We are a small workshop that builds therapy equipment to order. Rehabilitation clinics keep asking for a wheeled gait rehabilitation frame. It carries part of a patient's weight in a harness and moves both legs with powered hips and knees while the patient walks across the room. We expect about ten orders a year, each for one clinic.

**Patients:** up to 100 kg, 1.50 to 1.80 m tall, with a pelvis 310 to 370 mm wide. They arrive in a wheelchair and are raised 700 mm from sitting. The harness suspension must bear 1,500 N.

**Walking:**
- Pace up to 0.4 m/s.
- Hip from 12° back to 30° forward, with 48 N m; knee from straight to 60°, with 27 N m. The legs must not strike the frame at any setting.
- Up to 300 N of relief, varying by no more than 60 N in a stride. The support follows 40 mm of pelvic rise and fall.

**Room:** level indoor floors, passages 1,700 mm wide and ceilings at 2,900 mm. A wheelchair needs 900 mm clear between the frame's sides. Two people have to push the frame without power, so it may weigh 160 kg at most.

**Supply and safety:**
- 24 V carried on board, with no mains lead in use.
- Patient and therapist can each reach a stop. Any stop must brake the frame and the hoist and cut the drives without relying on software.
- If power fails, one therapist can lower the patient 400 mm within 10 seconds.

**Cost:** 15,000 euros a unit for parts and labour. No tooling can be paid back at ten a year.

Processes and suppliers are open. Please come back with a layout, the load cases behind it and a verdict on each figure above.

---

**What the patient asks of the frame**

The worst vertical load is 1,500 N at the harness. With each link at about 0.245 of stature, thigh and shank run from 368 to 441 mm. I make the thigh adjustable from 355 to 455 mm and the shank from 350 to 460 mm. Hip height then changes by about 150 mm between patients, and it also moves within every stride. So the hip joints and the harness support must rise and fall together.

**Open in front, mast behind**

The patient backs in by wheelchair, so the frame is a U, open in front, with everything tall behind. The strap hangs 57 mm behind the front axle, so a load that hangs plumb stays inside the wheelbase.

The front wheels stand outside the side members. That leaves 1,100 mm between tubes and makes the frame 1,518 mm wide. Inside them, the wheels would take 139 mm a side and leave 822 mm, under the 900 asked.

**A mast that floats**

A mast on a plain slide would be simplest. But 300 N of relief hangs 478 mm ahead of it. On pads 180 mm apart that gives 800 N on each, and at a friction of 0.1 some 160 N of drag, over half the relief. Ball rails would cure that but need machined faces on a welded post.

I hang the mast on a parallelogram instead, with links 350 mm long and 180 mm apart, turning on 16 mm shafts. A lever on the lower rear shaft sets the height. An air strut between lever and upper link carries the mast and lets it float. Two 0.3 l tanks keep its rate at the hips to about 1 N/mm, so 40 mm of sink changes the relief by 42 N; with one tank it would be 80.

Mast and legs weigh an estimated 55 kg. At the proof load the lever sees (1,500 + 540) N × 0.35 m = 714 N m. The 6 kN screw actuator gives 6,000 × 0.146 = 876 N m there, and its screw locks itself. 

**Raising the patient**

A lifting arm with 700 mm of stroke would sweep through the space above the patient. A 60 mm strap on a drum needs only a short boom. The hook travels 853 mm.

With the strap wound in, it pulls at about 40 mm radius. A 1,000 N patient takes 40 N m of the hoist's rated 55; the 1,500 N proof load takes 60 of its 80 N m peak. Acetal rollers with flanges keep the webbing off the steel, and a load pin in the tip roller measures the pull.

The mast is two 70 mm square tubes. The hook's moment is 1,500 × 0.478 = 717 N m. If one tube with its 1.2 mm wall took it all, that is 717 / 7.4 cm³ = 97 MPa, well inside S355.

**Legs that can be moved by hand**

Worm gearmotors at the joints would lock the legs, and a therapist must be able to move them. I use ball-screw rod actuators without brakes.

- **Hip:** 400 N on a lever never shorter than 139 mm gives 55 N m.
- **Knee:** 600 N on at least 54 mm gives 32 N m; I rate it at 27.
- **Speed:** a 1.1 m stride at 0.4 m/s lasts 2.75 s. The fastest tenth turns the hip 20°, or 73°/s. At 320 mm/s and the longest lever, 238 mm, the actuator gives 77°/s.

Hip and knee turn on pairs of 6202 bearings. A dowel in an arc slot stops each joint before its actuator runs out of stroke. The ankles are passive, centred by two springs.

Each link is a pair of 16 mm aluminium rods sliding into 20 mm tubes, held by a cap with two screws. One right- and left-hand screw sets the hip axes from 350 to 480 mm apart. Padded cups and a belt hold the pelvis on those axes.

**One driven wheel**

Driving both rear wheels would add a second gearmotor, brake and steering head. The cost aim rules that out. One steered wheel drives and brakes, and a sprung castor keeps it on the floor. It gives 22 N m / 0.1 m = 220 N. Rolling 240 kg at 2% takes 47 N.

The wheel stands on its steering axis. With an estimated 600 N on it, scrub takes about 600 × 0.8 × 0.025 = 12 N m, and the worm drive gives 20. A front axle further forward puts more weight on this wheel, so the scrub has to be worked out again.

**Made ten at a time**

No castings or mouldings of our own: the cost aim decides that too.

- **Frame:** S355 tube, all 70 mm square, so every bend is a saw mitre. Walls are 1.2 mm for mass, 1.5 to 2 mm where moments enter. Threaded bosses go through both walls and are tapped after welding. The weldments are powder coated.
- **Large plates and bars:** 6061, laser cut, then reamed or drilled; the hip plate also gets milled pockets.
- **Leg blocks:** milled from 6061, 40 mm wide. They serve both legs.
- **Links:** 7075 tube, sawn, bonded and, at most fixed ends, cross-screwed.
- **Ties of the parallelogram:** reamed together with their bars, and kept as a set.
- **Cuffs, cups and foot plates:** laser-cut 5052 sheet, bent.

Bought: scooter front wheels, castor, gearmotors, actuators, air strut, bearings, batteries, strap and harness.

**Power, stops and cables**

Two 12 V, 22 Ah batteries lie low at the rear. Each stop has two break contacts: one drops the main contactor, the other cuts the line that feeds brakes and gate drivers. Stops sit on the control box, on a pendant inside the left arm and, for the patient, on a stub of tube at the front of each arm. A short arm on the post stands over the middle of the box as a guard.

Cables run down the back of the post under three bridges and cross to the mast in loops. Those to the arms' stops run inside the tubes. A hose runs from a fill valve to the strut, and a Bowden cable from a red handle to the hoist's brake.

**Building and servicing it**

Base and mast are welded and coated first. Wheels, steering and batteries follow, then the lift plate. The mast is finished with hoist and width slides before its links are fitted. The legs are built from the hip down, then come controls, harness and strap. Actuators come off by their pins and clips.

**Check against the brief**

- **Patients:** statures met. Pelvis met, 278 to 408 mm between the pads.
- **Harness, 1,500 N:** to be tested with a proof load; hoist, lift actuator and mast tubes have margin. The air strut will land on its end cushion: it sees 2,040 × 0.35 / 0.13 = 5,490 N, and 28 bar on its 45 mm piston hold 4,450. In the legs, the patient's back, with the harness's ring on it, is at least 140 + 108 − 57 = 191 mm behind the strap, which would slope through his head: a miss. The boom's tip or the ring must move, by a distance to be worked out.
- **Raising 700 mm:** met, 853 − 80 = 773 once the mast has sunk on its strut.
- **Hip 48 N m, knee 27 N m:** met, 55 and 32 at the shortest levers.
- **Leg angles:** met in a normal stride. The slots end at 14° back, 40° forward and at 60° of knee; at 20° back or 70° of knee a leg moved by hand would strike the base. The knee's slot must be a little longer, so that the drive reaches 60° short of the stop; how much the base allows has to be worked out. With the hips more than 25 mm under their standing height, only the controller keeps the legs off the frame: to be tested. A leg moved by hand can then still strike the base, so this is a miss. For lowered hips the base must stand further back from the lift plate, by a distance to be worked out; the links keep their length, and the frame gets longer.
- **Pace 0.4 m/s:** to be tested with a leg in the drive; the hip has little in hand.
- **Relief of 300 N:** met, (540 + 300) × 0.35 / 0.13 = 2,260 N of the strut's 4,450.
- **Relief within 60 N:** to be tested. One 0.3 l tank would miss it over the full 40 mm of pelvic movement, with 80. The strut has two: with 0.03 l in its bore, that gives 80 × 0.33 / 0.63 = 42 N. Friction in the strut's seals and the links' bushes comes on top, and has to be tested.
- **Following 40 mm:** met, at least 70.
- **Width 1,700:** met, 1,518.
- **Clear width 900:** met between the sides, and 1,100 − 57 − 34 = 1,009 past the pendant's stop button and the one on the right arm. But the powered legs stop the chair just behind the front axle, so the strap has to lean forward to the patient, and its forward pull on the frame has to be tested. So that it can't tip the frame, the front axle must move forward, by a distance to be worked out.
- **Ceiling 2,900:** met, 2,553 at the top of travel.
- **Mass 160 kg:** to be weighed; estimates run from 120 to 140, before the frame gets longer.
- **Pushing without power:** to be tested. A lever frees the drive wheel, but the steering worm holds it at its last angle. The front wheels don't swivel, so a hand crank comes with the frame and fits a socket in the steering motor's tail; 60° takes 300 × 60 / 360 = 50 turns.
- **24 V on board, no mains lead:** met.
- **Stops:** met by the circuit; to be tested first. The pendant's button hangs about 220 mm behind the patient's hip axis, so each arm has a stop 60 mm ahead of it. A patient still in the wheelchair has all of these behind him, so the pendant must be held within his reach while he is raised; whether its cable is long enough has to be tested. The patient's reach has to be tested too.
- **Lowering without power:** a miss as drawn; 60 mm/s gives 7 s. Pelvis belt, cuffs and foot straps must be opened first, as the belted hips sink 80 mm at most on the strut. That leaves 10 − 7 = 3 s for five fastenings, too little to open them one by one. They need a common quick release, and the test has to include it.
- **Cost:** not costed; parts and labour must be added up against the 15,000 euros before release. Single drive, bought wheels and tool-free processes serve it.

A weak spot I accept: one wheel does all the driving and braking, so the frame is for level floors only. Two stay open. It is 1.52 m wide and, even lowered, about 2.19 m high, so it won't pass an ordinary doorway; each clinic must be asked about its own. Without power the legs go limp, and the harness has to hold the patient; how hard the strut's end cushion catches him has to be tested.

One I don't accept: the ankle's stop faces close on each other and can pinch; a rubber cover must keep fingers out of the gap. How it fits between the springs and follows the joint has to be worked out.

The model that follows doesn't have the front axle's new place, the ankle's cover, the room behind the legs, the strap's clear way to the harness, the longer knee slot and the quick release yet. All six hold up its release.

design.py (build123d, millimetres) builds the pieces and their assembly, and ends with product, the parts list, where each made piece names the folder of its shop programs. Its other words: bodies: what moves as one, the first standing still; joins: how the copies of a body hold; joints: a tree, each at 0 in the pose drawn; stops: copies that meet at the end of a range; loops: pins that close a linkage; couples: gears, screws, belts and cables; rolls: how it runs on the floor; springs: their two ends; cables: drawn only; order: each copy with the way it comes from, and how far; show: about six seconds of the product at work; along: threaded on before the wire is fixed; slings: cloth or cord fast to two bodies; carries: the load of its use; yearly: how many are made in a year; spec: the ratings, loads, sizes and flows of such a product; drives: what moves each axis; tools: tool points with their payload; unit: two parts of one bought reducer or screw; tolerances: datums, sizes and fits that matter, by piece. Part 1 of 6:

FILE: design.py
"""Wheeled gait rehabilitation frame: welded base, mast on a parallelogram, strap lift and two powered legs."""

from collections import namedtuple
from math import asin, cos, degrees, hypot, radians, sin, tan

from build123d import *


X, Y, Z = Vector(1, 0, 0), Vector(0, 1, 0), Vector(0, 0, 1)
SIDES = (-1, 1)  # the patient's right, then left; the patient faces -y
LEAD_IN, CENTRE_HOLE, BEARING_PRESS = 0.5, 3, 0.02

# ---------------------------------------------------------------- base frame
TUBE, TUBE_CORNER = 70, 3
HALF = TUBE / 2
WALL, LIGHT_WALL, THIN_WALL = 2, 1.5, 1.2
ARM_X, REAR_Y = 585, 965
ARM_Z, RAIL_Z = 1105, 395
UPPER_CORNER, LOWER_CORNER = 260, 290  # how much each 45 degree corner cuts off
ARM_BEND_Y, SLOPE_LENGTH, SLOPE_ANGLE, DROP_ANGLE = 440, 335, 40, 67.5
LEG_END_Z = 210
POST_TOP_Z, POST_ARM = 1675, 150
SLOPE_END = (ARM_BEND_Y - SLOPE_LENGTH * cos(radians(SLOPE_ANGLE)), ARM_Z - SLOPE_LENGTH * sin(radians(SLOPE_ANGLE)))
DROP_LENGTH = SLOPE_END[0] / cos(radians(DROP_ANGLE))
LEG_TOP_Z = SLOPE_END[1] - DROP_LENGTH * sin(radians(DROP_ANGLE))
BOSS_D, BOSS_THREAD_DEPTH, BOSS_PLAY, BOSS_FLOOR = 18, 22, 0.2, 8  # tapped M10, through both walls of a tube

# ---------------------------------------------------------------- mast
MAST_Y, FORK_X = 535, 185
FORK_FOOT_Z, FORK_TOP_Z = 785, 1510
MAST_FOOT_Z = FORK_TOP_Z + FORK_X - HALF
MAST_TOP_Z, SLANT = 2240, 130
BOOM_Z, BOOM_TIP_Y = MAST_TOP_Z + SLANT, 60
RUNG_Z, STUB_LENGTH = (1188, 1456), 190
SLANT_LENGTH = hypot(SLANT, SLANT)
BRACE_LENGTH = SLANT_LENGTH + TUBE * (1 - tan(radians(22.5)))

# ---------------------------------------------------------------- front wheels
TYRE_R, TYRE_WIDTH = 243, 124  # 130/60-13
TREAD_COUNT, TREAD_GROOVE, TREAD_AT, TREAD_SWING, SIPE_COUNT, SIPE = 12, (4, 5), 11, 7, 36, (2.5, 44)  # width and depth; width and length
BEAD_R, RIM_LIP_R, RIM_WIDTH = 165, 176, 96
WHEEL_X, HUB_LENGTH = 697, 76
AXLE_D, AXLE_LENGTH, AXLE_THREAD = 20, 90, 22  # shoulder screw ISO 7379, M16
AXLE_BOSS_D, AXLE_NOSE_D, AXLE_PILOT = 32, 27, 16
AXLE_BOSS_LENGTH = WHEEL_X - HUB_LENGTH / 2 - (ARM_X - HALF)
B6004, B6202, B6900 = (20, 42, 12, 27), (15, 35, 11, 21.4), (10, 22, 6, 13.8)  # bore, outside, width, inner ring's outside
HUB_SPACER = (20.5, 26.9, HUB_LENGTH - 2 * B6004[2])  # 3/4 inch pipe

# ---------------------------------------------------------------- rear wheels
REAR_WHEEL_R, REAR_WHEEL_WIDTH = 100, 50
STEER_AT, CASTOR_AT = (-350, 795), (370, 890)
DECK, DECK_Z = 6, RAIL_Z - HALF - TUBE  # thickness, top face
DECK_POSTS = ((-365, 895), (-500, 760))
DECK_OUTLINE = ((38, -115), (64, -89), (64, 88), (-12, 164), (-215, -39), (-215, -115))  # about the steering axis
DECK_WINDOW_D, DECK_WINDOWS = 44, ((0, -75), (-85, 30), (-100, -82))
STEER_FEET = [(x, y) for x in (-52, 52) for y in (-15, -80)]
STEER_FOOT, STEER_MOTOR_Z = 10, 80
HOUSING_SCREWS = [(x, y) for x in (-28, 28) for y in (-28, 28)]
HOUSING_D, HOUSING_FLANGE_D, HOUSING_FLANGE, HOUSING_PILOT_D, HOUSING_PILOT = 66, 95, 10, 60, 4
B30205 = (25, 52, 16.25, 15, 13)  # bore, outside, overall width, cone, cup
CROWN, CROWN_Z = 8, 215  # thickness, top face
CROWN_X, CROWN_WIDTH = (-38, 108), 100
CROWN_SCREWS = [(x, y) for x in (52, 92) for y in (-35, 35)]
SPINDLE_SCREWS = [(x, y) for x in (-16, 16) for y in (-16, 16)]
SPINDLE_PILOT_D, SPINDLE_PILOT, SPINDLE_FLANGE_D, SPINDLE_FLANGE = 20, 6, 60, 8
SPINDLE_SHOULDER_D, SPINDLE_SHOULDER, SPINDLE_SPAN = 32, 11, 48  # heights are above the crown
SPINDLE_PITCH, SPINDLE_THREAD_END, SPINDLE_END_D, SPINDLE_END = 1, 72, 16, 120
SPINDLE_KEY_Z, KEY5, KEY6 = 100, (5, 25, 3), (6, 32, 3.5)  # DIN 6885: width, length, depth in the shaft
KEYSEAT = (KEY5[0] - 0.02, KEY5[1] + 0.2)  # P9
HOUSING_LENGTH = 60
HOUSING_Z = DECK_Z - DECK + HOUSING_PILOT - HOUSING_LENGTH
CUP_SEATS = (CROWN_Z + SPINDLE_SHOULDER + B30205[2] - HOUSING_Z, CROWN_Z + SPINDLE_SHOULDER + SPINDLE_SPAN - B30205[2] - HOUSING_Z)
HOUSING_BORE = 46
CASTOR_HEIGHT, CASTOR_TRAIL, CASTOR_TOP = 260, 50, 5
CASTOR_PIVOT, CASTOR_SWING = (-65, 130), (0, 8)  # its sprung arm gives 16 upward, which keeps the drive wheel on the floor
CASTOR_PLATE, CASTOR_SHEET = (140, 120), 4
CASTOR_SCREWS = [(x, y) for x in (-52.5, 52.5) for y in (-40, 40)]  # castor hole pattern 105 x 80

# ---------------------------------------------------------------- battery tray
TRAY, TRAY_BEND, TRAY_Z = 2, 2, 178  # thickness, inside radius, top face
TRAY_X, TRAY_HALF, TRAY_Y, TRAY_LIP = 80, 130, (775, 1105), 25  # it starts behind the reach of the heels
TRAY_SIDE_SLOPE, TRAY_SIDE_LOW = 45, 25
BATTERY, BATTERY_X, BATTERY_Y = (77, 181, 160), 112, 890  # 12 V 22 Ah block, without its posts
TRAY_WINDOWS = ((-92, 890, 44, 170), (-6, 890, 46, 120), (70, 890, 46, 120))  # x, y, width, length
COVER_WALL, COVER_SKIRT, COVER_ROOM, COVER_RIB, TIE_ROD_X = 3, 12, 16, 8, 86
SWITCHGEAR_Y, SWITCHGEAR_X, SWITCHGEAR_PITCH = 1052, (170, 75, -12), 70  # main switch, fuses, contactor
CHARGE_SOCKET = (965, 320)

# ---------------------------------------------------------------- parallelogram
PLATE, MAIN_PLATE = 12, 10
LINK_Z, LINK_LENGTH, LINK_HEIGHT, LINK_X = (830, 1010), 350, 40, 87  # x of a bar's inner face
SHAFT_D, RUNNING_PLAY, SHAFT_PLAY = 16, 0.04, 0.04
BUSH = (18, 12, 24, 1)  # ISO 3547 flanged bush: outside, length, flange, flange thickness
PIVOT_X, PIVOT_WIDTH, PIVOT_HEIGHT, PIVOT_FOOT, PIVOT_LENGTH, PIVOT_PITCH, PIVOT_R = 70.8, 30, 35, 15, 100, 76, 18
SHAFT_LENGTH, SHAFT_THREAD_DEPTH = 2 * (LINK_X + PLATE) + 0.6, 20
LIFT_PLATE_Y = REAR_Y - HALF - MAIN_PLATE  # its front face
REAR_PIVOT_Y = LIFT_PLATE_Y - PIVOT_HEIGHT
FRONT_PIVOT_Y = REAR_PIVOT_Y - LINK_LENGTH
LIFT_PLATE_HALF, LIFT_PLATE_Z, LIFT_PLATE_SCREW_Z = 100, (745, 1095), (790, 870, 965, 1045)
# Places on the links and the lift lever are measured forward and up from their rear shaft.
LIFT_RANGE, FLOAT_RANGE, LINK_STOP = (-40, 16), (-9, 4), 44  # the lever; the links against it; their lowest slope
LIFT_EYE_AT, STRUT_AT, LIFT_LEVER_HUB, LIFT_LEVER_SLOT = (145, -30), 130, 20, 100
TIE_WIDTH, TIE_HEIGHT, TIE_SCREW_PITCH = 40, 30, 22
TIE_END_WIDTH, TIE_END_LENGTH, TIE_DOWEL_PITCH, DOWEL_D = 64, 18, 48, 8
LINK_SLOT, LINK_SLOT_AT = (150, 14), 245
CLEVIS_LENGTH, CLEVIS_HEIGHT, CLEVIS_DROP, CLEVIS_GAP, CLEVIS_SLOT, CLEVIS_PITCH = 40, 55, 41, 28, 32, 22
LIFT_LUG, LIFT_LUG_HEIGHT, LIFT_LUG_REACH = 6, TUBE - 2 * TUBE_CORNER, 37  # its root reaches the tube's top and bottom walls
LIFT_BASE = Vector(0, REAR_Y - HALF - LIFT_LUG_REACH, RAIL_Z)
LIFT_EYE = Vector(0, REAR_PIVOT_Y - LIFT_EYE_AT[0], LINK_Z[0] + LIFT_EYE_AT[1])
STRUT_EYES = [Vector(0, REAR_PIVOT_Y - STRUT_AT, z) for z in LINK_Z]
TIE_AT, TAB_R = ((60, -58), (STRUT_AT, CLEVIS_DROP + TIE_HEIGHT / 2)), 8  # on the lower and the upper link

# ---------------------------------------------------------------- hip plate and width slides
HIP_PLATE_HALF, HIP_PLATE_Z, SLIDE_HALF = 335, (780, 1070), 330
HIP_PLATE_Y = MAST_Y - HALF - MAIN_PLATE  # its front face
HIP_PLATE_SCREW_Z, SPARE_HOLE_X = (835, 995), 112
HIP_POCKET, HIP_POCKET_X, HIP_POCKET_Z = (84, 50, 6), 268, (815, 885, 945, 1015)  # in its back: width, height, depth
GUIDE_Y, SCREW_Z, GUIDE_SPREAD = 452, 915, 110
END_PLATE_DEPTH, END_PLATE_Z, END_SCREW_Z = 64, (-135, 135), (-70, 70)
SUPPORT_WIDTH, SUPPORT_HEIGHT, SUPPORT_PITCH = 24, 40, 24
LEAD_D, LEAD_PITCH, LEAD_NUT_D = 20, 4, 30  # Tr20 x 4
GUIDE_BORE, NUT_DIMPLE = 7, (6.2, 2)
WIDTH_IN, WIDTH_OUT, COLLAR = 65, 0, (28, 12)  # a carriage stops where the cuffs near each other, and where the heel rod still passes inboard of the rear drive
CARRIAGE_HALF, CARRIAGE_Z, CARRIAGE_NOSE_Y, CARRIAGE_NOSE_Z = 24, (-130, 132), -77, (30, 120)
CARRIAGE_WINDOWS = ((0, -56, 28, 64), (-12, 60, 50, 52))  # y, z, width, height

# ---------------------------------------------------------------- legs
LEG_X, LEG_Y = 240, 140
HIP_Z, THIGH, SHANK, SOLE = 955, 355, 350, 70  # both links at their shortest
THIGH_TRAVEL, SHANK_TRAVEL = 100, 110  # for wearers of 1.45 to 1.85 m
KNEE_Z, ANKLE_Z = HIP_Z - THIGH, HIP_Z - THIGH - SHANK
BLOCK, BLOCK_HALF, BLOCK_FILLET = 40, 27, 9  # width across the leg, half depth, inside radius
ROD_D, ROD_WALL, ROD_PITCH, ROD_PLAY, ROD_GRIP, ROD_SCREW_AT = 16, 2.5, 28, 0.05, 28, 14
ROD_BORE = ROD_GRIP + 2
LINK_TUBE_D, LINK_TUBE_WALL, BOND_GAP = 20, 1.5, 0.1  # the lower rods of a link slide into these
ROD_STOP_HEAD, ROD_STOP_SHANK = (16.8, 4), (10.95, 12)
CAP_HEIGHT, CAP_GAP, CAP_R, CAP_SCREW_PITCH = 42, 1, 5, 22  # the cap that clamps them
FORK_GAP, FORK_ROOF, FOOT_FORK_DEPTH = 18, 32, 20
BEARING_SEAT, BEARING_SHOULDER_D = 9, 31
JOINT_HALF = BLOCK / 2 - BEARING_SEAT + B6202[2]
TONGUE, TONGUE_R, HEAD_R, HEAD_Z = 17, 17, 31, (56, 96)  # a head's shoulders stay 25 clear of its fork (ISO 13854)
HIP_RANGE, KNEE_RANGE = (-14, 40), (0, 60)  # further back or further bent, a leg would strike the base
STOP_R, STOP_SLOT, HIP_STOP_ANGLE, KNEE_STOP_ANGLE = 24.5, 8.4, 65, -95  # a stop pin's place, rearward from upright
JOINT_SPACER = (15.1, 21, BLOCK / 2 - BEARING_SEAT - TONGUE / 2)
HEAD_CUFF_SCREWS = (-66, -88)
HIP_BLOCK_Y, HIP_BLOCK_Z, HIP_BLOCK_RISE, HIP_SLOT_Y, ARM_ROD_Z = (-30, 74), (-25, 50), 15, 29, 23
CUP_HEIGHT, CUP_NOSE_R, CUP_BEND_Y, CUP_R, CUP_WING, CUP_PAD = 60, 12, 80, 40, 45, 12
CUP_SCREW_Y, CUP_TRAVEL = (44, 66), 24  # the pad's face sets from 108 to 132 behind the hip's axis
BELT_AT, BELT_WIDTH, BELT_LENGTH, BELT_EYE = (-12, 41), 38, 220, (16, 10, 6.5, 10)  # its eye: flange, neck, foot, height
KNEE_BLOCK_TOP, LEVER_ROOT, LEVER_Z, LEVER_END, LEVER_CLAMP_Y = 68, 70, 46, 230, 115
KNEE_PIN, NOSE_R = (-54, -35), 12
ANKLE_BLOCK_Z, ANKLE_RANGE = (32, 66), 15  # shoulder and top
SHANK_PIN, SHANK_SLOT_Y = (KNEE_PIN[0], ANKLE_BLOCK_Z[1] + NOSE_R), -44
FOOT_TOP = ANKLE_BLOCK_Z[0] * cos(radians(ANKLE_RANGE)) - BLOCK_HALF * sin(radians(ANKLE_RANGE))
FOOT_BLOCK_END, FOOT_BLOCK_LOW, FOOT_SLOT_Y = 72, -58, 26
HEEL_ROD_Z, HEEL_ROD_END, HEEL_WEIGHT_Y = 12, 245, 168  # rod and weight clear the floor up to 24 degrees of heel strike
CLAMP_LENGTH, CLAMP_HALF, CLAMP_SCREW_AT, CLAMP_SLIT = 24, 33, 26, 1.5
SPRING_POST_Y, SPRING_POST_Z, SPRING_POST_REACH, SPRING_POST_NECK = 36, (-28, 52), 12, 5  # about the ankle's axis
SPRING = (2.8, 20, 74)  # wire, outside, free length
FOOT_SCREWS = [(side * SPRING_POST_Y, SPRING_POST_Z[0]) for side in SIDES]
HIP_PIN = (395, 1015)  # the hip actuator's upper eye: y, z
EYE_COLLAR, EYE_FLATS, EYE_THREAD, EYE_RELIEF, EYE_PLAY = (18, 12.5), 15, 13, (6.2, 2.5), 0.3
HIP_ACTUATOR_X = BLOCK / 2 + EYE_COLLAR[1] + EYE_PLAY + TONGUE / 2
JOINT_PIN_HEAD, JOINT_PIN_FLATS, JOINT_PIN_SEAT, JOINT_PIN_END = (20, 4), 17, (B6202[0] - 0.01, 2 * JOINT_HALF - 0.5), 2 * JOINT_HALF + 15
PIN_D, PIN_PLAY, PIN_HEAD, PIN_GROOVE, PIN_TAIL = 10, 0.05, (15, 3), (8, 1.05), 3  # groove for DIN 6799 8
WELDED_PLAY = 0.8  # end play of a pin across welded and coated walls
CLEVIS_PIN_GRIP, ROLLER_PIN_GRIP = BLOCK + WELDED_PLAY, TUBE + LIGHT_WALL + WELDED_PLAY
LEG_SHEET, FOOT_SHEET, FOOT_RADIUS, FOOT_TREAD = 4, 6, 9, 2  # the foot plate's bends and its rubber tread
LEG_STRAP, LEG_STRAP_WIDTH, RIVET_D, RIVET_HOLE = 2, 25, 4, 4.1
FOOT_STRAP_Y, FOOT_STRAP_Z, FOOT_RIVET_AT = -75, -5, 8.5
CUFF_R, CUFF_Y, CUFF_HEIGHT, CUFF_TONGUE, CUFF_PAD = 70, (-27, 10), 70, 100, 3  # takes a calf of 420 round
FOOT_PLATE_WIDTH, FOOT_PLATE_Y, FOOT_FLANGE_Y, FOOT_FLANGE_TOP, HEEL_X, HEEL_TOP = 115, (-92, 66), (-45, 45), -19, 21, 25

# Rod actuators: eye width, eye radius, neck, gearbox length, gearbox radius, motor offset, motor length, tube, rod, nose from the eye
Actuator = namedtuple("Actuator", "eye eye_r neck box box_r offset motor tube_r rod_r nose")
HIP_ACTUATOR = Actuator(TONGUE, 10, 26, 40, 19, 42, 150, 19, 8, 294)
KNEE_ACTUATOR = Actuator(TONGUE, 10, 26, 38, 19, 42, 75, 19, 8, 212)
LIFT_ACTUATOR = Actuator(CLEVIS_GAP - 1, 13, 30, 60, 30, 64, 120, 25, 12.5, 310)
NOSE_CAP, CAP_SPIGOT = 10, (4, 12)  # wall and length of its threaded spigot

# ---------------------------------------------------------------- strap lift
STRAP_WIDTH, STRAP, STRAP_X = 60, 2, HALF
ROLLER_D, ROLLER_LENGTH, ROLLER_BORE, ROLLER_PRESS, ROLLER_RING = 32, 65, 18, 0.06, (10.1, 13.5, 1.5)
ROLLER_FLANGE_D, ROLLER_FLANGE, ROLLER_RECESS = 42, 2, 1  # its bearings lie that deep in its ends
TIP_ROLLER, TIP_NOTCH, TIP_NOTCH_R = (14, 13), (TUBE - 2 * LIGHT_WALL, 38), 5  # from the boom's mouth and top
GUARD_ROLLER = (15, TUBE - TIP_ROLLER[1])  # keeps a leaning strap off the boom's lower lip
KEEPER_PEG = (5, 26)  # clocks the load pin: diameter, and distance behind it
GUIDE, GUIDE_BEND, GUIDE_WIDTH, GUIDE_LENGTH, GUIDE_PITCH, GUIDE_AXIS, GUIDE_EAR_R = 2, 2, 71.5, 204, 180, 26, 12
SHEAVE_AT, SHEAVE_D, SHEAVE_CORE_D, SHEAVE_WIDTH, FLANGE = (548, 1325), 135, 120, 70, 4.7
SHEAVE_HUB_D, SHEAVE_RECESS_D, SHEAVE_RECESS = 30, 114, 33
SHEAVE_HOLE_D, SHEAVE_HOLE_R, SHEAVE_HOLE_COUNT = 14, 38, 6
CHEEK, CHEEK_TOP, CHEEK_R = 3, 44, 36
DRUM_AT, DRUM_D, DRUM_FLANGE_D, DRUM_WIDTH = (615, 920), 56, 90, 70
WINCH_CHEEK_HEIGHT, WINCH_CHEEK_X, WINCH_CHEEK_PITCH = 70, (-20, 71.5), 46
WINCH_SCREWS = [(y, z) for y in (-18, 18) for z in (-18, 18)]
WINCH_CHEEK_WINDOW = (-58, 0, 44, 36)  # y, z, length, height
PANEL_LUG, PANEL_LUG_ROOT, PANEL_LUG_REACH, PANEL_LUG_R, HANDLE_Z, VALVE_Z = 3, 50, 40, 14, 1300, 920  # for the lowering handle and the fill valve
PANEL_THREAD = (10, 1, 16)  # diameter, pitch, length
HOOK_Z, WIRE = 1560, 8  # the hook's bar
HARNESS, WEBBING, WEBBING_WIDTH = (330, 230), 3, 45
BACK_Y, SHOULDER_X, SHOULDER_Z, BUCKLE_Z, CHEST_Z, BELT_Z, LOOP_Z, YOKE_Z, RING_Z = -12, 72, 1410, 1075, 1170, 900, 730, 1290, 1400

# ---------------------------------------------------------------- control box
BOX, BOX_SHEET, BOX_BEND, BOX_Z = (200, 196, 98), 2, 2, 1538  # width, height, depth
LID_FLANGE, LID_SCREW_Z, LID_SCREW_DEPTH = 26, (-60, 60), 14
BOX_SCREW_Z = (-45, 45)
BOARD, BOARD_Z, STANDOFF = (184, 88, 1.6), (-46, 46), 10
BOARD_HOLES = [(x, y) for x in (-87, 0, 87) for y in (-39, 39)]
CHANNEL_X, PLUG_ROW_Y, PLUG_HEIGHT = (54, 18, -18, -54), 30, 3  # on a board
SUPPLY_PLUG, STOP_PLUG, SIGNAL_PLUG_X, SIGNAL_PLUG_Y = (-82, 10), (-76, -33), (0, -36, 36, 72), -10  # load pin, joystick, link, pendant
ENTRY_AT, ENTRY_WINDOW, ENTRY_SCREW_X = 50, (120, 34), 70
ENTRY_COLUMNS, ENTRY_ROW = range(-48, 49, 16), 7
ENTRY_HOLES = [(x, side * ENTRY_ROW) for side in SIDES for x in ENTRY_COLUMNS]
STOP_ON_LID, START_ON_LID, STOP_ON_SIDE, STOP_D = (-70, 60), (-70, -40), (58, 0), 22
STOP_STUB, STOP_STUB_DROP, STOP_STUB_AT, STOP_WIRE_X = 95, 40, 60, 100  # the patient's stops: stub's length, its place under the arm's bend, the button's on it, the cable's way into the crossbar
PENDANT, PENDANT_STOP_AT, PENDANT_STOP_SHANK, PENDANT_KEY_D, PENDANT_MAGNET = (180, 64, 32), 62, 14, 13, (32, 4)  # length, width, thickness
JOYSTICK_AT, JOYSTICK_D, JOYSTICK_PITCH = (20, 0), 40, 44
BRIDGE, BRIDGE_SHEET, BRIDGE_X, BRIDGE_Z = (62, 22, 15), 1.5, 1, (1300, 1090, 560)  # cable bridges: width, depth, height

# ---------------------------------------------------------------- holes
PITCH = {3: 0.5, 4: 0.7, 5: 0.8, 6: 1, 8: 1.25, 10: 1.5, 16: 2}
TAP_DRILL = {3: 2.5, 4: 3.3, 5: 4.2, 6: 5, 8: 6.8, 10: 8.5, 16: 14}
CLEARANCE = {3: 3.4, 4: 4.5, 5: 5.5, 6: 6.6, 8: 9, 10: 11}
Bore = namedtuple("Bore", "kind at way d depth through mouth")


def drilled(at, way, d, depth, through=True, mouth=0):
    return Bore("drill", Vector(at), way, d, depth, through, mouth)


def clear(at, way, m, depth, mouth=0):
    return drilled(at, way, CLEARANCE[m], depth, mouth=mouth)


def reamed(at, way, d, depth, through=True):
    return Bore("ream", Vector(at), way, d, depth, through, d + 2 * LEAD_IN)


def tapped(at, way, m, depth, through=False):
    return Bore("tap", Vector(at), way, m, depth, through, 0)


def counterbored(at, way, d, depth):
    return Bore("sink", Vector(at), way, d, depth, False, 0)


def seat(at, way, d, depth):
    return Bore("seat", Vector(at), way, d, depth, False, d + 2 * LEAD_IN)


def bearing_seat(at, way, outside, depth):
    return seat(at, way, outside - BEARING_PRESS, depth)


def centre_hole(z):
    """The 60 degree seat of the lathe's centre, in the end at z of the part that is being built."""
    with Locations(aim(Z * z, -Z)):
        Cone(CENTRE_HOLE / 2, 0, CENTRE_HOLE / 2 / tan(radians(30)), align=(Align.CENTER, Align.CENTER, Align.MIN), mode=Mode.SUBTRACT)


def aim(at, way):
    """A place whose z axis points the given way."""
    return Location(Plane(origin=at, z_dir=way))


def cut_holes(bores):
    """Cuts holes into the part that is being built; a blind thread has three pitches of core hole under it."""
    below = (Align.CENTER, Align.CENTER, Align.MIN)
    for bore in bores:
        with Locations(aim(bore.at, bore.way)):
            Cylinder(bore.d / 2, bore.depth, align=below, mode=Mode.SUBTRACT)
            if bore.kind == "tap" and not bore.through:
                Cylinder(TAP_DRILL[bore.d] / 2, bore.depth + 3 * PITCH[bore.d], align=below, mode=Mode.SUBTRACT)
            if bore.mouth:
                Cone(bore.mouth / 2, bore.d / 2 - 0.5, (bore.mouth - bore.d) / 2 + 0.5, align=below, mode=Mode.SUBTRACT)


def half_section(points):
    """The sketch of a turned shape about z, from (diameter, z) corners."""
    with BuildSketch(Plane.XZ) as section:
        Polygon(*[(d / 2, z) for d, z in points], align=None)
    return section.sketch


def ring_section(bore, outside, z0, z1):
    return half_section([(bore, z0), (outside, z0), (outside, z1), (bore, z1)])


def outline(*corners):
    """A sketch from corners (u, v) or (u, v, radius)."""
    with BuildSketch() as shape:
        Polygon(*[c[:2] for c in corners], align=None)
        for u, v, radius in (c for c in corners if len(c) == 3):
            fillet(shape.vertices().sort_by_distance((u, v, 0))[0], radius)
    return shape.sketch


def windows(sizes, radius):
    """Cuts rounded windows (u, v, width, height) out of the sketch that is being built."""
    for u, v, width, height in sizes:
        with Locations((u, v)):
            RectangleRounded(width, height, radius, mode=Mode.SUBTRACT)


def span(xs, ys, zs, mode=Mode.ADD):
    """A box between limits, on the part that is being built."""
    with Locations((min(xs), min(ys), min(zs))):
        Box(abs(xs[1] - xs[0]), abs(ys[1] - ys[0]), abs(zs[1] - zs[0]), align=Align.MIN, mode=mode)


def barrel(at, way, d, length, mode=Mode.ADD):
    """A cylinder from a point along a direction, on the part that is being built."""
    with Locations(aim(at, way)):
        Cylinder(d / 2, length, align=(Align.CENTER, Align.CENTER, Align.MIN), mode=mode)


def key_outline(key):
    with BuildSketch() as shape:
        SlotOverall(key[1], key[0])
    return shape.sketch


# ================================================================ mitred tubes
# A tube lies along x. Each end is (mitre, bevel): it leans with y and with z by these angles.
Cut = namedtuple("Cut", "length wall start end holes", defaults=((0, 0), (0, 0), ()))
EIGHTH = 22.5
SLOPE_MITRE, DROP_MITRE, LEG_MITRE = SLOPE_ANGLE / 2, (DROP_ANGLE - SLOPE_ANGLE) / 2, (90 - DROP_ANGLE) / 2
BOOM_LENGTH = MAST_Y - SLANT - BOOM_TIP_Y
TIP_PIN, GUARD_PIN = ((BOOM_LENGTH - back, down - HALF) for back, down in (TIP_ROLLER, GUARD_ROLLER))


def boss_holes(xs, way, d=BOSS_D):
    return [drilled(X * x - way * HALF, way, d + BOSS_PLAY, TUBE) for x in xs]


UPPER_CROSSBAR = Cut(2 * (ARM_X - UPPER_CORNER), THIN_WALL, (EIGHTH, 0), (-EIGHTH, 0), [drilled((ARM_X - UPPER_CORNER + side * STOP_WIRE_X, 0, HALF), -Z, 12, THIN_WALL) for side in SIDES])
UPPER_CORNER_TUBE = Cut(hypot(UPPER_CORNER, UPPER_CORNER), THIN_WALL, (EIGHTH, 0), (-EIGHTH, 0))
RIGHT_ARM = Cut(REAR_Y - UPPER_CORNER - ARM_BEND_Y, THIN_WALL, (EIGHTH, 0), (0, SLOPE_MITRE))
LEFT_ARM = RIGHT_ARM._replace(start=(-EIGHTH, 0))
ARM_SLOPE = Cut(SLOPE_LENGTH, THIN_WALL, (SLOPE_MITRE, 0), (-DROP_MITRE, 0))
ARM_DROP = Cut(DROP_LENGTH, THIN_WALL, (DROP_MITRE, 0), (-LEG_MITRE, 0), [drilled((STOP_STUB_DROP, -HALF, 0), Y, 30, THIN_WALL)])  # the stop's cable passes into its stub
WHEEL_LEG = Cut(LEG_TOP_Z - LEG_END_Z, LIGHT_WALL, (LEG_MITRE, 0), holes=boss_holes([LEG_TOP_Z - TYRE_R], Z, AXLE_BOSS_D))
LOWER_CROSSBAR = Cut(2 * (ARM_X - LOWER_CORNER), WALL, (EIGHTH, 0), (-EIGHTH, 0))
LOWER_CORNER_TUBE = Cut(hypot(LOWER_CORNER, LOWER_CORNER), THIN_WALL, (EIGHTH, 0), (-EIGHTH, 0))
LOWER_RAIL = Cut(REAR_Y - LOWER_CORNER - HALF, THIN_WALL, (EIGHTH, 0))
LOWER_POST = Cut(ARM_Z - RAIL_Z - TUBE, WALL, holes=boss_holes([z - RAIL_Z - HALF for z in LIFT_PLATE_SCREW_Z], Y))
UPPER_POST = Cut(POST_TOP_Z - ARM_Z - HALF, THIN_WALL, end=(-45, 0), holes=boss_holes([BOX_Z + z - ARM_Z - HALF for z in BOX_SCREW_Z], Y))
POST_ARM_TUBE = Cut(POST_ARM, THIN_WALL, (45, 0))
DECK_POST = Cut(RAIL_Z - HALF - DECK_Z, THIN_WALL)
CASTOR_POST = Cut(RAIL_Z - HALF - CASTOR_HEIGHT - CASTOR_SHEET, THIN_WALL)
FORK_LEG = Cut(FORK_TOP_Z - FORK_FOOT_Z, LIGHT_WALL, end=(-EIGHTH, 0), holes=boss_holes([z - FORK_FOOT_Z for z in HIP_PLATE_SCREW_Z], Z))
FORK_SHOULDER = Cut(hypot(FORK_X - HALF, FORK_X - HALF), LIGHT_WALL, (EIGHTH, 0), (EIGHTH, 0))
RIGHT_MAST = Cut(MAST_TOP_Z - MAST_FOOT_Z, THIN_WALL, (-EIGHTH, 0), (0, EIGHTH))
LEFT_MAST = RIGHT_MAST._replace(end=(0, -EIGHTH))
MAST_SLANT = Cut(SLANT_LENGTH, THIN_WALL, (EIGHTH, 0), (-EIGHTH, 0))
KNEE_BRACE = Cut(BRACE_LENGTH, THIN_WALL, (-45, 0), (45, 0))
RIGHT_BOOM = Cut(BOOM_LENGTH, LIGHT_WALL, (EIGHTH, 0), holes=[drilled((*pin, HALF), -Z, PIN_D + 0.2, LIGHT_WALL) for pin in (TIP_PIN, GUARD_PIN)])
LEFT_BOOM = RIGHT_BOOM._replace(holes=[*[bore._replace(depth=TUBE) for bore in RIGHT_BOOM.holes],
                                       drilled((TIP_PIN[0] - KEEPER_PEG[1], TIP_PIN[1], HALF), -Z, KEEPER_PEG[0] + 0.2, LIGHT_WALL)])
RUNG = Cut(2 * FORK_X - TUBE, THIN_WALL)
BACK_STUB = Cut(STUB_LENGTH, THIN_WALL)
STOP_STUB_TUBE = Cut(STOP_STUB, WALL, holes=[drilled((STOP_STUB_AT, 0, HALF), -Z, STOP_D + 0.4, WALL)])  # its wall is as thick as the control box's


def mitred_tube(cut):
    with BuildPart() as tube:
        with BuildSketch(Plane.YZ.offset(-TUBE)):
            RectangleRounded(TUBE, TUBE, TUBE_CORNER)
            RectangleRounded(TUBE - 2 * cut.wall, TUBE - 2 * cut.wall, TUBE_CORNER - cut.wall, mode=Mode.SUBTRACT)
        extrude(amount=cut.length + 2 * TUBE)
        for x, (mitre, bevel), keep in ((0, cut.start, Keep.TOP), (cut.length, cut.end, Keep.BOTTOM)):
            split(bisect_by=Plane((x, 0, 0), z_dir=(1, -tan(radians(mitre)), -tan(radians(bevel)))), keep=keep)
        cut_holes(cut.holes)
    return tube.part


def make_upper_crossbar():
    return mitred_tube(UPPER_CROSSBAR)


def make_upper_corner():
    return mitred_tube(UPPER_CORNER_TUBE)


def make_right_arm():
    return mitred_tube(RIGHT_ARM)


def make_left_arm():
    return mitred_tube(LEFT_ARM)


def make_arm_slope():
    return mitred_tube(ARM_SLOPE)


def make_arm_drop():
    return mitred_tube(ARM_DROP)


def make_wheel_leg():
    return mitred_tube(WHEEL_LEG)


def make_lower_crossbar():
    return mitred_tube(LOWER_CROSSBAR)


def make_lower_corner():
    return mitred_tube(LOWER_CORNER_TUBE)


def make_lower_rail():
    return mitred_tube(LOWER_RAIL)


def make_lower_post():
    return mitred_tube(LOWER_POST)


def make_upper_post():
    return mitred_tube(UPPER_POST)


def make_post_arm():
    return mitred_tube(POST_ARM_TUBE)


def make_deck_post():
    return mitred_tube(DECK_POST)


def make_castor_post():
    return mitred_tube(CASTOR_POST)


def make_fork_leg():
    return mitred_tube(FORK_LEG)


def make_fork_shoulder():
    return mitred_tube(FORK_SHOULDER)


def make_right_mast():
    return mitred_tube(RIGHT_MAST)


def make_left_mast():
    return mitred_tube(LEFT_MAST)


def make_mast_slant():
    return mitred_tube(MAST_SLANT)


def make_knee_brace():
    return mitred_tube(KNEE_BRACE)


def make_right_boom():
    return mitred_tube(RIGHT_BOOM)


def make_rung():
    return mitred_tube(RUNG)


def make_back_stub():
    return mitred_tube(BACK_STUB)


def make_stop_stub():
    """Carries a stop for the patient, whose contact goes in at the open end."""
    return mitred_tube(STOP_STUB_TUBE)


def make_left_boom():
    """Two rollers lie in its mouth, in notches of the top and the bottom wall."""
    width, length = TIP_NOTCH
    with BuildPart() as boom:
        add(mitred_tube(LEFT_BOOM))
        with BuildSketch(Plane.XZ):
            with Locations((BOOM_LENGTH, 0)):
                RectangleRounded(2 * length, width, TIP_NOTCH_R)
        extrude(amount=HALF, both=True, mode=Mode.SUBTRACT)
    return boom.part


# ================================================================ other welded pieces
AXLE_BOSS_HOLES = [reamed((0, 0, AXLE_BOSS_LENGTH), -Z, AXLE_D + 0.02, AXLE_PILOT, False), tapped((0, 0, AXLE_BOSS_LENGTH), -Z, 16, AXLE_PILOT + AXLE_THREAD + 3)]
AXLE_BOSS_CORE = drilled((0, 0, AXLE_BOSS_LENGTH), -Z, TAP_DRILL[16], AXLE_BOSS_LENGTH - BOSS_FLOOR, False)
AXLE_NOSE = 4


def make_axle_boss():
    """Its nose touches only the inner ring of the wheel's bearing."""
    shoulder = AXLE_BOSS_LENGTH - AXLE_NOSE
    with BuildPart() as boss:
        revolve(half_section([(0, 0), (AXLE_BOSS_D, 0), (AXLE_BOSS_D, shoulder - 1), (AXLE_BOSS_D - 2, shoulder), (AXLE_NOSE_D, shoulder),
                              (AXLE_NOSE_D, AXLE_BOSS_LENGTH), (0, AXLE_BOSS_LENGTH)]), Axis.Z)
        cut_holes([AXLE_BOSS_CORE, *AXLE_BOSS_HOLES])
        with Locations(aim(Z * (AXLE_BOSS_LENGTH - AXLE_PILOT), -Z)):  # the drill's point
            Cone(AXLE_D / 2, 0, AXLE_D / 2 / tan(radians(59)), align=(Align.CENTER, Align.CENTER, Align.MIN), mode=Mode.SUBTRACT)
    return boss.part


TAPPED_BOSS_CORE, TAPPED_BOSS_HOLE = drilled((0, 0, 0), -Z, TAP_DRILL[10], TUBE - BOSS_FLOOR, False), tapped((0, 0, 0), -Z, 10, BOSS_THREAD_DEPTH)


def make_tapped_boss():
    with BuildPart() as boss:
        barrel((0, 0, 0), -Z, BOSS_D, TUBE)
        chamfer(boss.edges().filter_by(GeomType.CIRCLE).sort_by(Axis.Z)[-1], LEAD_IN)
        cut_holes([TAPPED_BOSS_CORE, TAPPED_BOSS_HOLE])
    return boss.part


def flat_plate(shape, thickness, holes):
    with BuildPart() as plate:
        extrude(shape, thickness)
        cut_holes(holes)
    return plate.part


DRIVE_DECK_HOLES = [tapped((x, y, DECK), -Z, 6, DECK, True) for x, y in STEER_FEET + HOUSING_SCREWS]


def drive_deck_outline():
    with BuildSketch() as shape:
        add(outline(*[(x, y, 10) for x, y in DECK_OUTLINE]))
        Circle(HOUSING_PILOT_D / 2 + 0.15, mode=Mode.SUBTRACT)
        with Locations(*DECK_WINDOWS, *[(x - STEER_AT[0], y - STEER_AT[1]) for x, y in DECK_POSTS]):  # the last two vent the posts
            Circle(DECK_WINDOW_D / 2, mode=Mode.SUBTRACT)
    return shape.sketch


def make_drive_deck():
    return flat_plate(drive_deck_outline(), DECK, DRIVE_DECK_HOLES)


CASTOR_PLATE_HOLES = [clear((x, y, CASTOR_SHEET), -Z, 8, CASTOR_SHEET) for x, y in CASTOR_SCREWS]


def castor_plate_outline():
    with BuildSketch() as shape:
        RectangleRounded(*CASTOR_PLATE, 10)
        Circle(DECK_WINDOW_D / 2, mode=Mode.SUBTRACT)  # vents the post
    return shape.sketch


def make_castor_plate():
    return flat_plate(castor_plate_outline(), CASTOR_SHEET, CASTOR_PLATE_HOLES)


def lug_outline(root, reach, radius, shift=0):
    """A lug about its hole: round there, and as wide as root where it is welded on, at u = reach."""
    with BuildSketch() as shape:
        with BuildLine():
            upper, lower = (reach, shift + root / 2), (reach, shift - root / 2)
            touch = []
            for (u, v), side in ((upper, 1), (lower, -1)):
                far = hypot(u, v)
                along, across = radius ** 2 / far ** 2, side * radius * (far ** 2 - radius ** 2) ** 0.5 / far ** 2
                touch.append((u * along - v * across, v * along + u * across))
            Polyline(touch[0], upper, lower, touch[1])
            ThreePointArc(touch[1], (-radius, 0), touch[0])
        make_face()
    return shape.sketch


LIFT_LUG_HOLES = [reamed((0, 0, LIFT_LUG), -Z, PIN_D + 0.2, LIFT_LUG)]


def lift_lug_outline():
    return lug_outline(LIFT_LUG_HEIGHT, LIFT_LUG_REACH, 16)


def make_lift_lug():
    return flat_plate(lift_lug_outline(), LIFT_LUG, LIFT_LUG_HOLES)


SHEAVE_CHEEK_HOLES = [drilled((0, 0, CHEEK), -Z, SHAFT_D + 0.3, CHEEK)]


def sheave_cheek_outline():
    return lug_outline(CHEEK_TOP, RUNG_Z[1] - HALF - SHEAVE_AT[1], CHEEK_R, SHEAVE_AT[0] - MAST_Y - 4)


def make_sheave_cheek():
    return flat_plate(sheave_cheek_outline(), CHEEK, SHEAVE_CHEEK_HOLES)


def panel_lug_outline():
    with BuildSketch() as shape:
        add(lug_outline(PANEL_LUG_ROOT, PANEL_LUG_REACH, PANEL_LUG_R))
        Circle(CLEARANCE[PANEL_THREAD[0]] / 2, mode=Mode.SUBTRACT)
    return shape.sketch


def make_panel_lug():
    return flat_plate(panel_lug_outline(), PANEL_LUG, [])


def bend_section(corner, u_way, v_way, radius, thickness):
    """The quarter ring of a right-angle bend. corner: where the outer faces would meet; the legs run along u_way and v_way."""
    outer = radius + thickness
    with BuildSketch() as shape:
        with Locations((corner[0] + u_way * outer, corner[1] + v_way * outer)):
            Circle(outer)
            Circle(radius, mode=Mode.SUBTRACT)
        with Locations((corner[0] + u_way * outer / 2, corner[1] + v_way * outer / 2)):
            Rectangle(outer, outer, mode=Mode.INTERSECT)
    return shape.sketch


def strap_guide_side():
    end, top, low = GUIDE_LENGTH / 2, GUIDE_AXIS + GUIDE_EAR_R, GUIDE + GUIDE_BEND
    with BuildSketch() as shape:
        add(outline((-end, low), (end, low), (end, top, GUIDE_EAR_R), (-end, top, GUIDE_EAR_R)))
        with Locations(*[(side * GUIDE_PITCH / 2, GUIDE_AXIS) for side in SIDES]):
            Circle(PIN_D / 2 + 0.1, mode=Mode.SUBTRACT)
    return shape.sketch


def make_strap_guide():
    """A channel on the back of the mast's bend, with a roller at each end."""
    with BuildPart() as guide:
        flat = GUIDE_WIDTH / 2 - GUIDE - GUIDE_BEND
        span((-GUIDE_LENGTH / 2, GUIDE_LENGTH / 2), (-flat, flat), (0, GUIDE))
        for side in SIDES:
            extrude(Plane.YZ * bend_section((side * GUIDE_WIDTH / 2, 0), -side, 1, GUIDE_BEND, GUIDE), GUIDE_LENGTH / 2, both=True)
            extrude(Plane.XZ.offset(side * (GUIDE_WIDTH - GUIDE) / 2) * strap_guide_side(), GUIDE / 2, both=True)
    return guide.part


TRAY_FRONT_Y, TRAY_BACK_Y = TRAY_Y
TRAY_FLAT, TRAY_START_Y, TRAY_SIDE_TOP = TRAY_HALF - TRAY - TRAY_BEND, TRAY_FRONT_Y + TRAY + TRAY_BEND, RAIL_Z - HALF - TRAY_Z + TRAY
SWITCHGEAR_SCREWS = [(x, SWITCHGEAR_Y + side * SWITCHGEAR_PITCH / 2) for x in SWITCHGEAR_X for side in SIDES]
TIE_RODS = [(BATTERY_X + side * TIE_ROD_X, BATTERY_Y) for side in SIDES]


def tray_side(socket):
    low, front, back = TRAY + TRAY_BEND, REAR_Y - HALF + TUBE_CORNER, REAR_Y + HALF - TUBE_CORNER
    with BuildSketch() as shape:
        add(outline((TRAY_START_Y, low), (TRAY_BACK_Y, low), (TRAY_BACK_Y, TRAY_SIDE_LOW, 10), (back + TRAY_SIDE_SLOPE, TRAY_SIDE_LOW, 20), (back, TRAY_SIDE_TOP),
                    (front, TRAY_SIDE_TOP), (front - TRAY_SIDE_SLOPE, TRAY_SIDE_LOW, 20), (TRAY_START_Y, TRAY_SIDE_LOW, 10)))
        windows([(REAR_Y, 70, 56, 80)], 20)
        if socket:
            with Locations((CHARGE_SOCKET[0], CHARGE_SOCKET[1] - TRAY_Z + TRAY)):
                Circle(4.1, mode=Mode.SUBTRACT)
    return shape.sketch


def tray_floor():
    with BuildSketch() as shape:
        add(outline(*[(x * TRAY_FLAT, y) for x, y in ((-1, TRAY_START_Y), (1, TRAY_START_Y), (1, TRAY_BACK_Y), (-1, TRAY_BACK_Y))]))
        windows(TRAY_WINDOWS, 10)
        for m, places in ((5, SWITCHGEAR_SCREWS), (6, TIE_RODS)):
            with Locations(*[(x - TRAY_X, y) for x, y in places]):
                Circle(CLEARANCE[m] / 2, mode=Mode.SUBTRACT)
    return shape.sketch


def make_battery_tray():
    """Hangs under the lower crossbar by its two sides, which run its whole length; a lip stiffens its front."""
    with BuildPart() as tray:
        extrude(tray_floor(), TRAY)
        extrude(Plane.YZ * bend_section((TRAY_FRONT_Y, TRAY), 1, -1, TRAY_BEND, TRAY), TRAY_FLAT, both=True)
        span((-TRAY_FLAT, TRAY_FLAT), (TRAY_FRONT_Y, TRAY_FRONT_Y + TRAY), (TRAY - TRAY_LIP, -TRAY_BEND))
        for side in SIDES:
            extrude(Plane.XZ.offset(-TRAY_START_Y) * bend_section((side * TRAY_HALF, 0), -side, 1, TRAY_BEND, TRAY), TRAY_BACK_Y - TRAY_START_Y, dir=Y)
            extrude(Plane.YZ.offset(side * (TRAY_HALF - TRAY / 2)) * tray_side(side < 0), TRAY / 2, both=True)
    return tray.part


def make_cable_bridge():
    """A staple of strip, welded by both ends to the back of the post; the cables are tied to it."""
    (width, depth, height), edge = BRIDGE, 2 * BRIDGE_SHEET
    with BuildPart() as bridge:
        span((edge - width / 2, width / 2 - edge), (-height / 2, height / 2), (0, BRIDGE_SHEET))
        for side in SIDES:
            extrude(Plane.XZ * bend_section((side * width / 2, 0), -side, 1, BRIDGE_SHEET, BRIDGE_SHEET), height / 2, both=True)
            span((side * width / 2, side * (width / 2 - BRIDGE_SHEET)), (-height / 2, height / 2), (edge, depth))
    return bridge.part


# ================================================================ wheels
def make_front_rim():
    """Cast scooter rim 13 x 3.00 with three split spokes; +z is outboard."""
    lip, bead, well, hub = RIM_WIDTH / 2, RIM_WIDTH / 2 - 6, BEAD_R - 14, HUB_LENGTH / 2
    with BuildPart() as rim:
        outer = [(RIM_LIP_R - 3, lip), (RIM_LIP_R, lip - 2), (RIM_LIP_R, bead), (BEAD_R, bead), (BEAD_R, 24), (well, 14)]
        inner = [(well - 5, 17), (BEAD_R - 6, 27), (BEAD_R - 5, bead), (BEAD_R, lip)]
        half = inner + outer
        revolve(half_section([(2 * r, z) for r, z in half] + [(2 * r, -z) for r, z in reversed(half)]), Axis.Z)
        revolve(half_section([(0, -hub), (56, -hub), (64, -16), (104, -10), (104, 14), (92, 24), (72, 26), (66, hub - 3), (60, hub), (0, hub)]), Axis.Z)
        with BuildSketch() as spoke:
            with BuildLine():
                ThreePointArc((30, -34), (90, -16), (well - 8, -36))
                ThreePointArc((well - 8, -36), (well - 3.5, 10), (well - 15, 58))
                ThreePointArc((well - 15, 58), (88, 34), (30, 34))
                Line((30, 34), (30, -34))
            make_face()
            add(outline((68, 6, 2), (well - 12, -14, 4), (well - 15, 36, 4)), mode=Mode.SUBTRACT)
        with BuildSketch():
            with PolarLocations(0, 3, start_angle=20):
                add(spoke.sketch)
        extrude(amount=9, both=True)
        for angle in (80, 200, 320):  # bosses for a brake disc, unused
            at = X.rotate(Axis.Z, angle) * 42
            barrel(at, Z, 18, 29)
            barrel(at + Z * 17, Z, 7, 12, Mode.SUBTRACT)
        valve = X.rotate(Axis.Z, 90)
        barrel(valve * (well - 3), -valve + Z * 0.5, 9, 30)
        barrel((0, 0, -hub), Z, B6004[1] - 6, HUB_LENGTH, Mode.SUBTRACT)
        cut_holes([bearing_seat(Z * side * hub, Z * -side, B6004[1], B6004[2]) for side in SIDES])
    return rim.part


def make_front_tyre():
    """130/60-13 road tyre: two zigzag grooves in the crown and swept sipes on each shoulder."""
    bead, side, shoulder = RIM_WIDTH / 2 - 6, TYRE_WIDTH / 2, (TYRE_R - 24, TYRE_WIDTH / 2 - 4)
    with BuildPart() as tyre:
        with BuildSketch(Plane.XZ):
            with BuildLine():
                ThreePointArc((shoulder[0], -shoulder[1]), (TYRE_R, 0), shoulder)
                ThreePointArc((shoulder[0] - 12, -shoulder[1] + 8), (TYRE_R - 11, 0), (shoulder[0] - 12, shoulder[1] - 8))
                for s in SIDES:
                    ThreePointArc((shoulder[0], s * shoulder[1]), (200, s * side), (RIM_LIP_R + 1, s * (bead + 7)))
                    Polyline((RIM_LIP_R + 1, s * (bead + 7)), (RIM_LIP_R + 1, s * bead), (BEAD_R, s * bead), (BEAD_R, s * (bead - 10)), (RIM_LIP_R + 4, s * (bead - 6)))
                    Line((RIM_LIP_R + 4, s * (bead - 6)), (shoulder[0] - 12, s * (shoulder[1] - 8)))
            make_face()
        revolve(axis=Axis.Z)
        (width, depth), step, (sipe, length) = TREAD_GROOVE, 360 / TREAD_COUNT, SIPE
        run = TYRE_R * radians(step) / 2
        leg, lean = hypot(run, 2 * TREAD_SWING), degrees(asin(2 * TREAD_SWING / hypot(run, 2 * TREAD_SWING)))
        for s in SIDES:
            with Locations(*[Rot(0, 0, step * (k + (way + 1) / 4)) * Pos(TYRE_R - depth, 0, s * TREAD_AT) * Rot(way * lean, 0, 0) for k in range(TREAD_COUNT) for way in SIDES]):
                Box(2 * depth, leg + width, width, align=(Align.MIN, Align.CENTER, Align.CENTER), mode=Mode.SUBTRACT)
            with Locations(*[Rot(0, 0, 360 * k / SIPE_COUNT) * Pos(TYRE_R - 10, 0, s * 40) * Rot(0, -s * 29, 0) * Rot(s * 45, 0, 0) for k in range(SIPE_COUNT)]):
                Box(2 * depth, length, sipe, mode=Mode.SUBTRACT)
    return tyre.part


def sleeve(bore, outside, length):
    with BuildPart() as piece:
        revolve(ring_section(bore, outside, 0, length), Axis.Z)
    return piece.part


def make_hub_spacer():
    return sleeve(*HUB_SPACER)

def make_drive_wheel():
    """Aluminium centre with a keyed bore, 20 H7 with a 6 mm keyway to DIN 6885."""
    half, rim = REAR_WHEEL_WIDTH / 2, 2 * REAR_WHEEL_R - 50
    with BuildPart() as wheel:
        side = [(20, half), (48, half), (54, 8), (rim - 24, 8), (rim - 16, half), (rim, half)]
        revolve(half_section(side + [(d, -z) for d, z in reversed(side)]), Axis.Z)
        span((0, 12.8), (-KEY6[0] / 2, KEY6[0] / 2), (-half, half), Mode.SUBTRACT)
    return wheel.part


def solid_tyre():
    with BuildPart() as tyre:
        revolve(ring_section(2 * REAR_WHEEL_R - 50, 2 * REAR_WHEEL_R, -REAR_WHEEL_WIDTH / 2, REAR_WHEEL_WIDTH / 2), Axis.Z)
        fillet(tyre.edges().filter_by(GeomType.CIRCLE).sort_by(SortBy.RADIUS)[-2:], 12)
    return tyre.part


def make_drive_tyre():
    return solid_tyre()


TRAVEL_BOX_X = (32, 108)
TRAVEL_MOTOR = Vector(70, 55, 160)  # it points back, out of the heel's way


def make_travel_gearbox():
    """Wheelchair worm gearbox; the origin is on the floor, on the steering axis."""
    with BuildPart() as box:
        extrude(Plane.YZ.offset(TRAVEL_BOX_X[0]) * outline((-55, 50, 45), (55, 50, 45), (55, CROWN_Z - CROWN, 6), (-55, CROWN_Z - CROWN, 6)), TRAVEL_BOX_X[1] - TRAVEL_BOX_X[0])
        barrel((TRAVEL_BOX_X[0], 0, REAR_WHEEL_R), X, 30.1, 60, Mode.SUBTRACT)
        cut_holes([tapped((x, y, CROWN_Z - CROWN), -Z, 8, 16) for x, y in CROWN_SCREWS])
    return box.part


def make_travel_motor():
    with BuildPart() as motor:
        revolve(half_section([(0, 0), (84, 0), (84, 140), (80, 142), (80, 180), (70, 188), (0, 188)]), Axis.Z)
    return motor.part


def make_release_lever():
    """Lets a drive run free by hand; z = 0 is its gearbox's face"""
    with BuildPart() as lever:
        barrel((0, 0, 0), Z, 16, 10)
        with BuildSketch(Plane.XY.offset(5)):
            with Locations((22, 0)):
                SlotCenterToCenter(44, 12)
        extrude(amount=5)
    return lever.part


def make_travel_shaft():
    """Output shaft along z from the wheel's middle, with its key."""
    half = REAR_WHEEL_WIDTH / 2
    with BuildPart() as shaft:
        revolve(half_section([(0, 0.5 - half), (20, 0.5 - half), (20, half), (30, half), (30, TRAVEL_BOX_X[0] + 59.8), (0, TRAVEL_BOX_X[0] + 59.8)]), Axis.Z)
        extrude(Plane((10 - KEY6[2], 0, 0), x_dir=Z, z_dir=X) * key_outline(KEY6), KEY6[0])
        cut_holes([tapped((0, 0, 0.5 - half), Z, 8, 20)])
    return shaft.part


CROWN_HOLES = [clear((x, y, 0), Z, 8, CROWN) for x, y in CROWN_SCREWS] + [clear((x, y, 0), Z, 6, CROWN, mouth=13.5) for x, y in SPINDLE_SCREWS]


def crown_outline():
    with BuildSketch() as shape:
        add(outline(*[(x, y * CROWN_WIDTH / 2, r) for x, y, r in ((CROWN_X[0], -1, 35), (CROWN_X[1], -1, 10), (CROWN_X[1], 1, 10), (CROWN_X[0], 1, 35))]))
        Circle(SPINDLE_PILOT_D / 2 + 0.15, mode=Mode.SUBTRACT)
    return shape.sketch


def make_crown():
    return flat_plate(crown_outline(), CROWN, CROWN_HOLES)


SPINDLE_SEAT_END = SPINDLE_SHOULDER + SPINDLE_SPAN - 2
SPINDLE_RELIEF = (18.4, 3)
SPINDLE_HOLES = [tapped((x, y, 0), Z, 6, SPINDLE_FLANGE, True) for x, y in SPINDLE_SCREWS]
SPINDLE_TOP = [(SPINDLE_END_D - 2 * LEAD_IN, SPINDLE_END), (SPINDLE_END_D, SPINDLE_END - LEAD_IN), (SPINDLE_END_D, SPINDLE_THREAD_END), (18, SPINDLE_THREAD_END), (20, SPINDLE_THREAD_END - 1),
               (20, SPINDLE_SEAT_END), (B30205[0] - 2 * LEAD_IN, SPINDLE_SEAT_END), (B30205[0], SPINDLE_SEAT_END - LEAD_IN), (B30205[0], SPINDLE_SHOULDER),
               (SPINDLE_SHOULDER_D, SPINDLE_SHOULDER), (SPINDLE_SHOULDER_D, SPINDLE_FLANGE), (SPINDLE_FLANGE_D, SPINDLE_FLANGE), (SPINDLE_FLANGE_D, 0)]
SPINDLE_FOOT = [(SPINDLE_PILOT_D - 2 * LEAD_IN, -SPINDLE_PILOT), (SPINDLE_PILOT_D, LEAD_IN - SPINDLE_PILOT), (SPINDLE_PILOT_D, 0)]
